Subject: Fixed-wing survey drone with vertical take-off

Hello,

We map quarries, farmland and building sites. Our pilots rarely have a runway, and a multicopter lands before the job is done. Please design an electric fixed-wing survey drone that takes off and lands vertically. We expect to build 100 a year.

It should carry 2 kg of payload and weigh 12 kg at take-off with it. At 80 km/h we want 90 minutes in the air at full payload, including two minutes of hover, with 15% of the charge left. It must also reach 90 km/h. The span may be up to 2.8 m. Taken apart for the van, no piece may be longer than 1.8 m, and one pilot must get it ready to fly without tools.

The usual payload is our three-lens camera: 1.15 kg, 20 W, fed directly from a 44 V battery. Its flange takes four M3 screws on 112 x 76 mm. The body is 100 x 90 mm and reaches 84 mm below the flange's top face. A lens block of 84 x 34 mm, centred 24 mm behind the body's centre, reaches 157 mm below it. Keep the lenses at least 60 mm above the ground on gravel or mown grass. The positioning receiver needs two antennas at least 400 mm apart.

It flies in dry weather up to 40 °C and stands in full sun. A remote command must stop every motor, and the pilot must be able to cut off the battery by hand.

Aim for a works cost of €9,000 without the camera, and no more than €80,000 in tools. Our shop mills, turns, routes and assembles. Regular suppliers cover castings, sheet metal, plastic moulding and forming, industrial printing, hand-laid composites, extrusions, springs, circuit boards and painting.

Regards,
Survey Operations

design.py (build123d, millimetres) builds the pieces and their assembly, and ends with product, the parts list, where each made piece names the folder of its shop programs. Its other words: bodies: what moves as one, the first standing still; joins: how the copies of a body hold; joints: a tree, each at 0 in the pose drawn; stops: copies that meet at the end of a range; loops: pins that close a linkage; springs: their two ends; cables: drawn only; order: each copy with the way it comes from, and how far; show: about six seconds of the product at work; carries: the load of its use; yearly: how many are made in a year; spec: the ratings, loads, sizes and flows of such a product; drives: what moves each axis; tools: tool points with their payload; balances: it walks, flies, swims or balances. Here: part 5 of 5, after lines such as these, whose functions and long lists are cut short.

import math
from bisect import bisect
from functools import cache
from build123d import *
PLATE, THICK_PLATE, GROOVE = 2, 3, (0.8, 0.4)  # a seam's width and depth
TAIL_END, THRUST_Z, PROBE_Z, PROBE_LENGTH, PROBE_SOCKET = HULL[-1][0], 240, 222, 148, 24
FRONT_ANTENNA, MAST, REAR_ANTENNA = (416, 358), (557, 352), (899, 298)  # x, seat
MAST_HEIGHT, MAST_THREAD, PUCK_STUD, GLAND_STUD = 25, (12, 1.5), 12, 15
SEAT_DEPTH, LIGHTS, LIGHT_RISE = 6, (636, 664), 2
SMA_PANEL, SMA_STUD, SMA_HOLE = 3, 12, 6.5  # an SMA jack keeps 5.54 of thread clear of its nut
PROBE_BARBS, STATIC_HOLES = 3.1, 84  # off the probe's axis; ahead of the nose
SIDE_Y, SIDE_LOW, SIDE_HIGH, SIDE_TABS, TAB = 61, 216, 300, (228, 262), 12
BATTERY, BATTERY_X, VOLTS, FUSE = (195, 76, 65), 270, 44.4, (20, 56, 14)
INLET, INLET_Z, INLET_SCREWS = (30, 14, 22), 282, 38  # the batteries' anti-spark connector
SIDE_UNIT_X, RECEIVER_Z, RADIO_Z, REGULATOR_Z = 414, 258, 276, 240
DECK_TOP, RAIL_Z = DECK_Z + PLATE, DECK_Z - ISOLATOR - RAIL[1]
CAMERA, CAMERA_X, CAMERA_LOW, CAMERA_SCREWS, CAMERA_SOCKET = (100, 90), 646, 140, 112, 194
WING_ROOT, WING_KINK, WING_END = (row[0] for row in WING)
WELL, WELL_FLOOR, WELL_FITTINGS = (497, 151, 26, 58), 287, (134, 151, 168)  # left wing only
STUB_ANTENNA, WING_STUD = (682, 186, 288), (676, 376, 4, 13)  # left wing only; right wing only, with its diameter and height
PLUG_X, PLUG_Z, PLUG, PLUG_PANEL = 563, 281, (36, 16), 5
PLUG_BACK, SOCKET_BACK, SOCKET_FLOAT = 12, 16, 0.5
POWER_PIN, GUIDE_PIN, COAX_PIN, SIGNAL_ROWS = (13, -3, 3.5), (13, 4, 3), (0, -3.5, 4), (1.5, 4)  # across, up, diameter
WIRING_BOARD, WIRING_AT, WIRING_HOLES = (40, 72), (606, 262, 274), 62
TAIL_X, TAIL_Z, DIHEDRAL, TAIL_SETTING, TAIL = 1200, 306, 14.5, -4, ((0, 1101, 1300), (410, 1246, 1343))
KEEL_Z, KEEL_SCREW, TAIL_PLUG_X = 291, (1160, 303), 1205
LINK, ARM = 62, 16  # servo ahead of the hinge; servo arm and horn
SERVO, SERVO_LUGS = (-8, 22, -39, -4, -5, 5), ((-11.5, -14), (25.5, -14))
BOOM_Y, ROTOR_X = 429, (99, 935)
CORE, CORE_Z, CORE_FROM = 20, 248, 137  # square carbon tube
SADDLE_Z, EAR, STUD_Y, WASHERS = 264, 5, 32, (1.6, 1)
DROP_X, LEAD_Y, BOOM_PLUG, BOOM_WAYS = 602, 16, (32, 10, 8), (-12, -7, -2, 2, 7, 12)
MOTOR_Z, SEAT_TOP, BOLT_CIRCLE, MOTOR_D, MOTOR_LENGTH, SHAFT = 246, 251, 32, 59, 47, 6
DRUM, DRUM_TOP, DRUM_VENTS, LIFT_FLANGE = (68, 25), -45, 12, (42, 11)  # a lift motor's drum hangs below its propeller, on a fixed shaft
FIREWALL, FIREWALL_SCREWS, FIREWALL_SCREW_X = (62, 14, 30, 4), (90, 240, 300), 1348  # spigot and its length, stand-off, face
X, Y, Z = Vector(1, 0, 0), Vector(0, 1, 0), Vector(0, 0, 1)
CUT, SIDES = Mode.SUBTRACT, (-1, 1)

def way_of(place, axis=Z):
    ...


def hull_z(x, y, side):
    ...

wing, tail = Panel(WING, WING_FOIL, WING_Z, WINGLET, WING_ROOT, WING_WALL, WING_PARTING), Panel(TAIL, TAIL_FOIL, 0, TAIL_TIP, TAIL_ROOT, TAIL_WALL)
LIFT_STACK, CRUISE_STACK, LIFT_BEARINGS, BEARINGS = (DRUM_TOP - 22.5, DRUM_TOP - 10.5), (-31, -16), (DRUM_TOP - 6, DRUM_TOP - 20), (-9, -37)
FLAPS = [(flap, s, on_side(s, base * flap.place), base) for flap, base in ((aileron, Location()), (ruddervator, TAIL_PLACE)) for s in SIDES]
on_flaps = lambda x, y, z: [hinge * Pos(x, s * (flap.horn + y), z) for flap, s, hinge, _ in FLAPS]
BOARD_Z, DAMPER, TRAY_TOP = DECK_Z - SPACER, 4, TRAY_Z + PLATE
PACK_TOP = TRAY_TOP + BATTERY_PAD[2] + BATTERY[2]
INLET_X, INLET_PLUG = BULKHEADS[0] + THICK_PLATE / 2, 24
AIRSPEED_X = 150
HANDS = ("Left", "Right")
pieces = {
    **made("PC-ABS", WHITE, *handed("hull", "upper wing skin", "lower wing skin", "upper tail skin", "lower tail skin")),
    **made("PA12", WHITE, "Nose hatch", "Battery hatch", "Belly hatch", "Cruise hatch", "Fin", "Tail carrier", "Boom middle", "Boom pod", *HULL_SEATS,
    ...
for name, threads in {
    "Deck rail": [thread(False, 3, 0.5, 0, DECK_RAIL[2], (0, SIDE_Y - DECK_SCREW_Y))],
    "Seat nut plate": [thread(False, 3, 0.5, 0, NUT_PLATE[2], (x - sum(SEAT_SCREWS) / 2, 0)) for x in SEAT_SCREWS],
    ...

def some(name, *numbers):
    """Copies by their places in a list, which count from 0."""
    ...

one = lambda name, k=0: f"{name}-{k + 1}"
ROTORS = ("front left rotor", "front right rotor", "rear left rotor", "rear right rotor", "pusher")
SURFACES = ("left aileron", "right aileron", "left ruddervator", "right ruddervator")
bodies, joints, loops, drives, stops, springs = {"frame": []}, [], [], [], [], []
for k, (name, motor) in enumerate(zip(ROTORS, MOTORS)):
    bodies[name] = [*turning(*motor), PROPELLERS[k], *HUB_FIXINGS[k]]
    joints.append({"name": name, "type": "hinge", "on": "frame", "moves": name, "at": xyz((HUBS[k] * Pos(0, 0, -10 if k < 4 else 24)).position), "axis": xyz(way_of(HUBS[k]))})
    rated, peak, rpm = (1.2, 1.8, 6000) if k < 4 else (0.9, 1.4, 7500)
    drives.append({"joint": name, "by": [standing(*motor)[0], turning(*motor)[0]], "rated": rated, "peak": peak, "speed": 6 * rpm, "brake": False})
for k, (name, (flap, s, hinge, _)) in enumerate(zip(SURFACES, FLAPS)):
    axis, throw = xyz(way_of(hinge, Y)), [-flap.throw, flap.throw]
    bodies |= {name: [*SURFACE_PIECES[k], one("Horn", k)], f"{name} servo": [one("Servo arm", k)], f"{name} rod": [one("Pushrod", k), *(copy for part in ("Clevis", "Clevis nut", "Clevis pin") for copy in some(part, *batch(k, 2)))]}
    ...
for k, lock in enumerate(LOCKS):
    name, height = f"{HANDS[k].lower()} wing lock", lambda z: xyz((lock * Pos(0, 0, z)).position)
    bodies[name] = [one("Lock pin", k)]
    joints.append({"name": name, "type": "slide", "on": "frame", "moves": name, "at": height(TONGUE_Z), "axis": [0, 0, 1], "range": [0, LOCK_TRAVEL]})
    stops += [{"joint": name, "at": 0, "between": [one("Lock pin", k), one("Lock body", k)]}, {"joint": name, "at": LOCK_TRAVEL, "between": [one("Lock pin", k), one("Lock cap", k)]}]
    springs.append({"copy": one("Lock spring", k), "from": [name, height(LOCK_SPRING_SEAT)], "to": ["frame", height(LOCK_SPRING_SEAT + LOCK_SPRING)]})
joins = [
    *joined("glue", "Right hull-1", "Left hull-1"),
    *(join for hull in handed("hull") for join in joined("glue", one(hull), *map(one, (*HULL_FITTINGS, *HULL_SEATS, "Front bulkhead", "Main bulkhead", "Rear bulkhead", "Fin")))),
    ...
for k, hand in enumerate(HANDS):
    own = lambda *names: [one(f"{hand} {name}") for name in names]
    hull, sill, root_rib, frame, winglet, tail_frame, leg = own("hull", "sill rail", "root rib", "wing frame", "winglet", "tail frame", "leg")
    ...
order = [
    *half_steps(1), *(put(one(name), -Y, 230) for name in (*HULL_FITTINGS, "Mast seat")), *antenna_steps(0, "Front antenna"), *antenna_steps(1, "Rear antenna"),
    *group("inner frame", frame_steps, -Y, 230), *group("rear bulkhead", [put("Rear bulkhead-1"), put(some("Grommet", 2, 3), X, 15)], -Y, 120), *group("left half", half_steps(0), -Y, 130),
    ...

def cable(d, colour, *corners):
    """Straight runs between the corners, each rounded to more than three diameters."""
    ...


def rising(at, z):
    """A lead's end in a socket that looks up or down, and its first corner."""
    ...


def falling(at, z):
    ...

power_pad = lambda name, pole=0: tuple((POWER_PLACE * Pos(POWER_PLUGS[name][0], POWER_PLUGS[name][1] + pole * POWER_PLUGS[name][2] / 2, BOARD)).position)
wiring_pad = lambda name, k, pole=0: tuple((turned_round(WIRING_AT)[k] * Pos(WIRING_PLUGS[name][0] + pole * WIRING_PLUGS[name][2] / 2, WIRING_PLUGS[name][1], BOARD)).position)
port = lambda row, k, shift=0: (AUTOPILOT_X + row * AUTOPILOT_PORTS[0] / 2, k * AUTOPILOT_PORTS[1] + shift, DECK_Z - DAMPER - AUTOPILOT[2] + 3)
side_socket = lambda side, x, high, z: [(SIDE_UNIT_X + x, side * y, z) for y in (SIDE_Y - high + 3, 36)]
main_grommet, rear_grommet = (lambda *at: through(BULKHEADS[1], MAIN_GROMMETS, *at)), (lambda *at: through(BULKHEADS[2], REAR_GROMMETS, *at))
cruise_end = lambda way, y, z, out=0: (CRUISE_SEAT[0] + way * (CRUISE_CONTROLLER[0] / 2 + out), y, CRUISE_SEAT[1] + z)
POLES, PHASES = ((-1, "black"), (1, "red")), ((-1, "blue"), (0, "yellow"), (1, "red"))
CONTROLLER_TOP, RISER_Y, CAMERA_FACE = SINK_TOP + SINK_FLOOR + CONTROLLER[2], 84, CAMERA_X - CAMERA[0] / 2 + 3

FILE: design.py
def wing_cables(k):
    s, leads = SIDES[k], []
    at = lambda x, y, z: (x, s * y, z)
    socket, plug = (lambda x, z: at(PLUG_X + x, WING_ROOT - SOCKET_BACK, PLUG_Z + z)), (lambda x, z: at(PLUG_X + x, WING_ROOT + PLUG_BACK, PLUG_Z + z))
    riser = lambda x, z, low: [at(PLUG_X + x, RISER_Y, low), at(PLUG_X + x, RISER_Y, PLUG_Z + z), socket(x, z)]
    floor = lambda x, y, d: at(x, y, wing.height(x, y, -1) + wing.wall + d / 2 + 0.4)
    signals = sum(SIGNAL_ROWS) / 2
    for pole, colour in POLES:  # a pole keeps its contact on both sides of the root
        x, z, end = POWER_PIN[0] * pole * s, POWER_PIN[1], wiring_pad("supply", k, pole)
        leads += [cable(4, colour, *rising(power_pad(f"{HANDS[k].lower()} wing", pole), 192), *riser(x, z, 192)),
                  cable(4, colour, plug(x, z), at(PLUG_X + x, 146, PLUG_Z + z), at(end[0] - 6, 192, 283), at(end[0], 230, 285), end)]
    leads += [cable(3, "grey", *rising(port(1, 3 * s), 209), *riser(4, signals, 209)),
              cable(3, "grey", plug(4, signals), at(PLUG_X + 4, 150, PLUG_Z + signals), at(WIRING_AT[0] - 6, 192, 283), at(WIRING_AT[0], 238, 287), *falling(wiring_pad("root", k), 287))]
    front, rear = ("first", "second")[::s]
    for j, (d, colour, start) in enumerate([*((3.2, colour, wiring_pad(f"{front} controller", k, pole)) for pole, colour in POLES[::s]), (2.4, "grey", wiring_pad(f"{front} signal", k)),
                                            (2.4, "grey", wiring_pad(f"{rear} signal", k)), *((3.2, colour, wiring_pad(f"{rear} controller", k, pole)) for pole, colour in POLES[::s])]):
        x, y, lane, z = DROP_X + BOOM_WAYS[j], BOOM_Y - LEAD_Y, BOOM_Y - LEAD_Y + 3.3 * (j % 3 - 1), 245.8 - 3.4 * (j > 2)
        turn, end = (DROP_X - 27, DROP_X - 48) if j < 3 else (DROP_X - 15, DROP_X - 28)
        ahead = [at(x, y, z), at(turn, lane, z), at(end - 3.4 * (j % 3), BOOM_Y - 13, CONTROLLER_TOP)]
        leads += [cable(d, colour, *rising(start, 287.2 if d > 3 else 290), at(x, 340 if d > 3 else 380, 282.5), at(x, y, 282.5), at(x, y, SADDLE_Z + BOOM_PLUG[2])), cable(d, colour, at(x, y, SADDLE_Z - BOOM_PLUG[2]), *ahead)]
    for way, rotor_x, start in ((-1, ROTOR_X[0], 531), (1, ROTOR_X[1], 585)):
        for j, colour in PHASES:
            x, z, y, end = start - way * j * 3.3, CORE_Z + 3.3 * j, BOOM_Y + 13, MOTOR_Z - LIFT_FLANGE[1] / 2 + 3.3 * j
            leads.append(cable(3.2, colour, at(x, y, CONTROLLER_TOP), at(x, y, z), at(rotor_x - way * 70, BOOM_Y + LEAD_Y, z), at(rotor_x - way * 38, BOOM_Y + LEAD_Y, end),
                               at(rotor_x - way * math.sqrt(LIFT_FLANGE[0] ** 2 / 4 - LEAD_Y ** 2), BOOM_Y + LEAD_Y, end)))
    servo_end = (on_flaps(7 - LINK, SERVO[2], 0)[k]).position
    leads.append(cable(2.4, "orange", *rising(wiring_pad("servo", k), 292), at(623, 296, 291), at(622, 340, 281), at(619, 400, 281), at(619, 520, 280), servo_end - way_of(FLAPS[k][2], Y * s) * 25, servo_end))
    servo_end = (on_flaps(7 - LINK, SERVO[2], 0)[k + 2]).position
    leads.append(cable(2.4, "orange", *rising((TAIL_PLUG_X, 2 * s, KEEL_Z + 8), TAIL_Z + 1), servo_end - way_of(FLAPS[k + 2][2], Y * s) * 20, servo_end))
    if s < 0:
        for j, y in enumerate(WELL_FITTINGS):
            x = 2.5 * j - 6
            leads.append(cable(2, "grey", at(WELL[0], y, WELL_FLOOR + PLATE - 14), floor(WELL[0], y, 4), floor(540, 162 + 5 * j, 3), at(PLUG_X + x, 162 + 5 * j, PLUG_Z + signals), plug(x, signals)))
        leads += [cable(4, "grey", *rising(port(1, -2), 203), at(PLUG_X - 6, 56, 203), *riser(-4, signals, 203)),
                  cable(1.4, "black", *side_socket(s, 21, 12, RADIO_Z), at(500, 36, 260), at(545, 36, 260), at(PLUG_X, 46, PLUG_Z + COAX_PIN[1]), socket(*COAX_PIN[:2])),
                  cable(1.4, "black", plug(*COAX_PIN[:2]), at(PLUG_X, 138, PLUG_Z + COAX_PIN[1]), floor(575, 156, 2), floor(630, 176, 1.4), floor(660, 182, 1.4),
                        *falling(at(*STUB_ANTENNA[:2], STUB_ANTENNA[2] - SMA_PANEL - 6), 273))]
    return leads


# Rails
#   44.4 V: two 6S 22 Ah packs in series over the 150 A main fuse, through the 150 A anti-spark plug in the front bulkhead and 8 AWG leads soldered through the power board to its shunt.
#     Hover takes 40 A, transition 80 A; the motors' peaks add up to 152 A for seconds, which the fuse and the packs bear.
#     to each wing 60 A (XT60, root plug, wiring board; 12 AWG), to the cruise controller 32 A (XT60; 12 AWG), to the servo regulator 2 A and the camera 0.5 A (XT30, fused).
#   7.4 V, 10 A: servo regulator, through the autopilot's servo rail, to the four servos (2 A each at stall).
#   5 V, 3 A: the power board's converter, by a pin-to-pin Pixhawk power lead (JST GH, 6 poles) through the autopilot, to the RTK receiver, radio, puck, airspeed sensor and status lights (1.6 A in all).
# Drivers and inputs; grey and orange leads are multicore, each with its own ground
#   Lift motors, 30 A peak: a 40 A controller each in the boom's tray; 14 AWG and a CAN lead from the wiring board through the boom plug, three phase leads along the boom. Sensorless, braked electrically.
#   Cruise motor, 32 A peak: the 60 A controller on the cruise hatch; signal lead from the autopilot, three phase leads through the firewall.
#   Aileron servos: autopilot, root plug, wiring board. Ruddervator servos: autopilot, tail plug.
#   Helical antennas: coaxial to the RTK receiver. Stub antenna: SMA jack, coaxial through the left root plug to the radio. Probe: total and static hoses to the airspeed sensor, which the autopilot reads.
#   Arming button: to the autopilot's safety input, which cuts the signals of all five controllers; the battery plug, under the hatch that lifts off by hand, isolates them. It goes in last and comes out first.
#   Service sockets: the autopilot's USB and its maintenance serial port.
#   Left root plug, 16 signals: 5 for the wiring board (CAN, 7.4 V, ground, servo), 2 for the arming button, 4 for each service socket, 1 spare.
cables = [
    *(cable(6, colour, *rising((BATTERY_X, 60 * pole, PACK_TOP), 292), *falling((BATTERY_X, 18 * pole, PACK_TOP + FUSE[2] - 3), 292)) for pole, colour in POLES),
    *(lead for pole, colour in POLES for x, y, z in [power_pad("battery", pole)]
      for lead in (cable(6, colour, *rising((336, y, PACK_TOP), INLET_Z), (INLET_X - INLET_PLUG, y, INLET_Z)), cable(6, colour, (INLET_X + INLET[2], y, INLET_Z), *falling((x, y, BOARD_Z), INLET_Z)))),
    *(cable(4, colour, *rising(power_pad("cruise", pole), 182), (590 + 3 * pole, 56 - 2.2 * pole, 188), *main_grommet(1, -2.2 * pole, -1.5), cruise_end(-1, -7 * pole, 9, 34), cruise_end(-1, -7 * pole, 9)) for pole, colour in POLES),
    *(cable(3.6, colour, cruise_end(1, 7 * j, 9), cruise_end(1, 7 * j, 9, 22), *rear_grommet(1, 2.3 * j, 1.3 if j else -2.4), (1180, y - 4, THRUST_Z - 1.8 * j), (1320, y, THRUST_Z - 1.8 * j),
            (TAIL_END + FIREWALL[2] - CRUISE_STACK[1] - 2.5, y, THRUST_Z - 1.8 * j)) for (j, colour), y in zip(PHASES, (23, 19.9, 23))),

    *(cable(2.4, colour, *rising(power_pad("regulator", pole), 198), *falling((SIDE_UNIT_X + 13 + 6 * pole, 7 - SIDE_Y, REGULATOR_Z - 11), 198 + 2 * pole)) for pole, colour in POLES),
    *(cable(2.4, colour, *rising(at, CAMERA_SOCKET), (CAMERA_FACE, at[1], CAMERA_SOCKET)) for at, colour in [*((power_pad("camera", pole), colour) for pole, colour in POLES), (port(-1, 0), "grey")]),
    cable(3, "grey", *rising(power_pad("autopilot"), 211), *falling(port(-1, 3), 211)),
    cable(3, "red", *rising((SIDE_UNIT_X - 14, 7 - SIDE_Y, REGULATOR_Z - 11), 211), (430, -68, 211), (516, -68, 211), *falling(port(-1, -3), 210)),
    cable(3, "grey", *side_socket(-1, -21, 12, RADIO_Z), (SIDE_UNIT_X - 21, -36, 210), (470, -54, 206), (512, -54, 206), *falling(port(-1, -2), 206)),
    *(cable(2.4, colour, side_socket(1, 17, 16, RECEIVER_Z - 20 + shift)[0], (SIDE_UNIT_X + 17, 36 - shift, RECEIVER_Z - 20 + shift), (SIDE_UNIT_X + 17, 36 - shift, low), (470, 54, low), (510, 54, low),
            *falling(port(-1, 1, -shift), low)) for shift, low, colour in ((-1.5, 207, "grey"), (1.5, 204, "red"))),
    cable(4, "black", *rising((MAST[0], 0, MAST[1] + MAST_HEIGHT - PUCK_STUD), 314), (592, 72, 310), (592, 72, 208), *falling(port(1, 1), 208)),
    *(cable(2, "grey", *rising((x, 0, hull_z(x, 0, 1) + LIGHT_RISE - 10), 314), (590 + 4 * j, -72, 310), (590 + 4 * j, -72, 210), *falling(port(1, 0, 4 * j - 2), 210)) for j, x in enumerate(LIGHTS)),
    cable(2.5, "black", *rising((FRONT_ANTENNA[0], 0, FRONT_ANTENNA[1] - SMA_STUD), 326), (SIDE_UNIT_X - 10, 36, 312), *side_socket(1, -10, 16, RECEIVER_Z + 22)[::-1]),
    cable(2.5, "black", *rising((REAR_ANTENNA[0], 0, REAR_ANTENNA[1] - SMA_STUD), 268), *main_grommet(-1, 1.5, 2.6)[::-1], (730, -54, 206), (730, -54, 260), (690, 36, 260), *side_socket(1, 17, 16, RECEIVER_Z + 2)[::-1]),
    cable(2.4, "grey", *rising(port(1, 2), 200), (590, 56, 199), *main_grommet(1, 0, 3), cruise_end(-1, 0, 15, 34), cruise_end(-1, 0, 15)),
    cable(3.5, "orange", *rising(port(1, -1), 202), (592, -56, 196), *main_grommet(-1, -1, -1.8), *rear_grommet(-1), (1160, 0, 250), *falling((TAIL_PLUG_X, 0, KEEL_Z - 9), 250)),
    cable(3, "grey", *rising(port(-1, 2), 200), (516, 66, 200), (420, 82, 226), (350, 82, 232), (166, 80, 232), *falling((AIRSPEED_X + 8, 0, TRAY_TOP + 9), 232)),
    *(cable(5, "clear", (PROBE_SOCKET + 2, s * PROBE_BARBS, PROBE_Z), *falling((AIRSPEED_X - 8, s * PROBE_BARBS, TRAY_TOP + 9), PROBE_Z)) for s in SIDES),
    *wing_cables(0), *wing_cables(1),
]
spun = lambda turns: dict(zip(ROTORS, (-360 * turns, 360 * turns, 360 * turns, -360 * turns)))
steered = lambda roll, pitch, yaw: {f"{name} servo": angle for name, angle in zip(SURFACES, (roll, -roll, pitch + yaw, pitch - yaw))}
product = {
    "name": "Fixed-wing VTOL survey drone", "yearly": 100, "pieces": pieces, "bodies": bodies, "joins": joins, "joints": joints, "loops": loops, "stops": stops, "springs": springs, "drives": drives,
    "cables": cables, "order": order, "balances": True,
    "carries": [{"on": some("Payload rail", 0, 1), "newtons": 20}],
    "tools": [{"on": "Payload rail-1", "at": [CAMERA_X, 0, RAIL_Z], "payload_kg": 2}],
    "show": [{"move": spun(4), "seconds": 1.6, "steady": True}, {"move": {**spun(7), "pusher": -1080, **steered(0, -20, 0)}, "seconds": 1.4, "steady": True},
             {"move": {"pusher": -2160, **steered(20, 0, 25)}, "seconds": 1, "steady": True}, {"move": {"pusher": -3600, **steered(-20, 0, -25)}, "seconds": 1.3, "steady": True},
             {"move": {**spun(9), "pusher": -4320, **steered(0, 0, 0)}, "seconds": 1, "steady": True}],
    "spec": {"grams": 12000, "size": [None, 2500, None], "volts": VOLTS,
             "loads": [*({"on": one("Lift motor base", k), "newtons": 60, "way": [0, 0, 1]} for k in range(4)), {"on": "Cruise motor base-1", "newtons": 40, "way": [-1, 0, 0]}]},
}
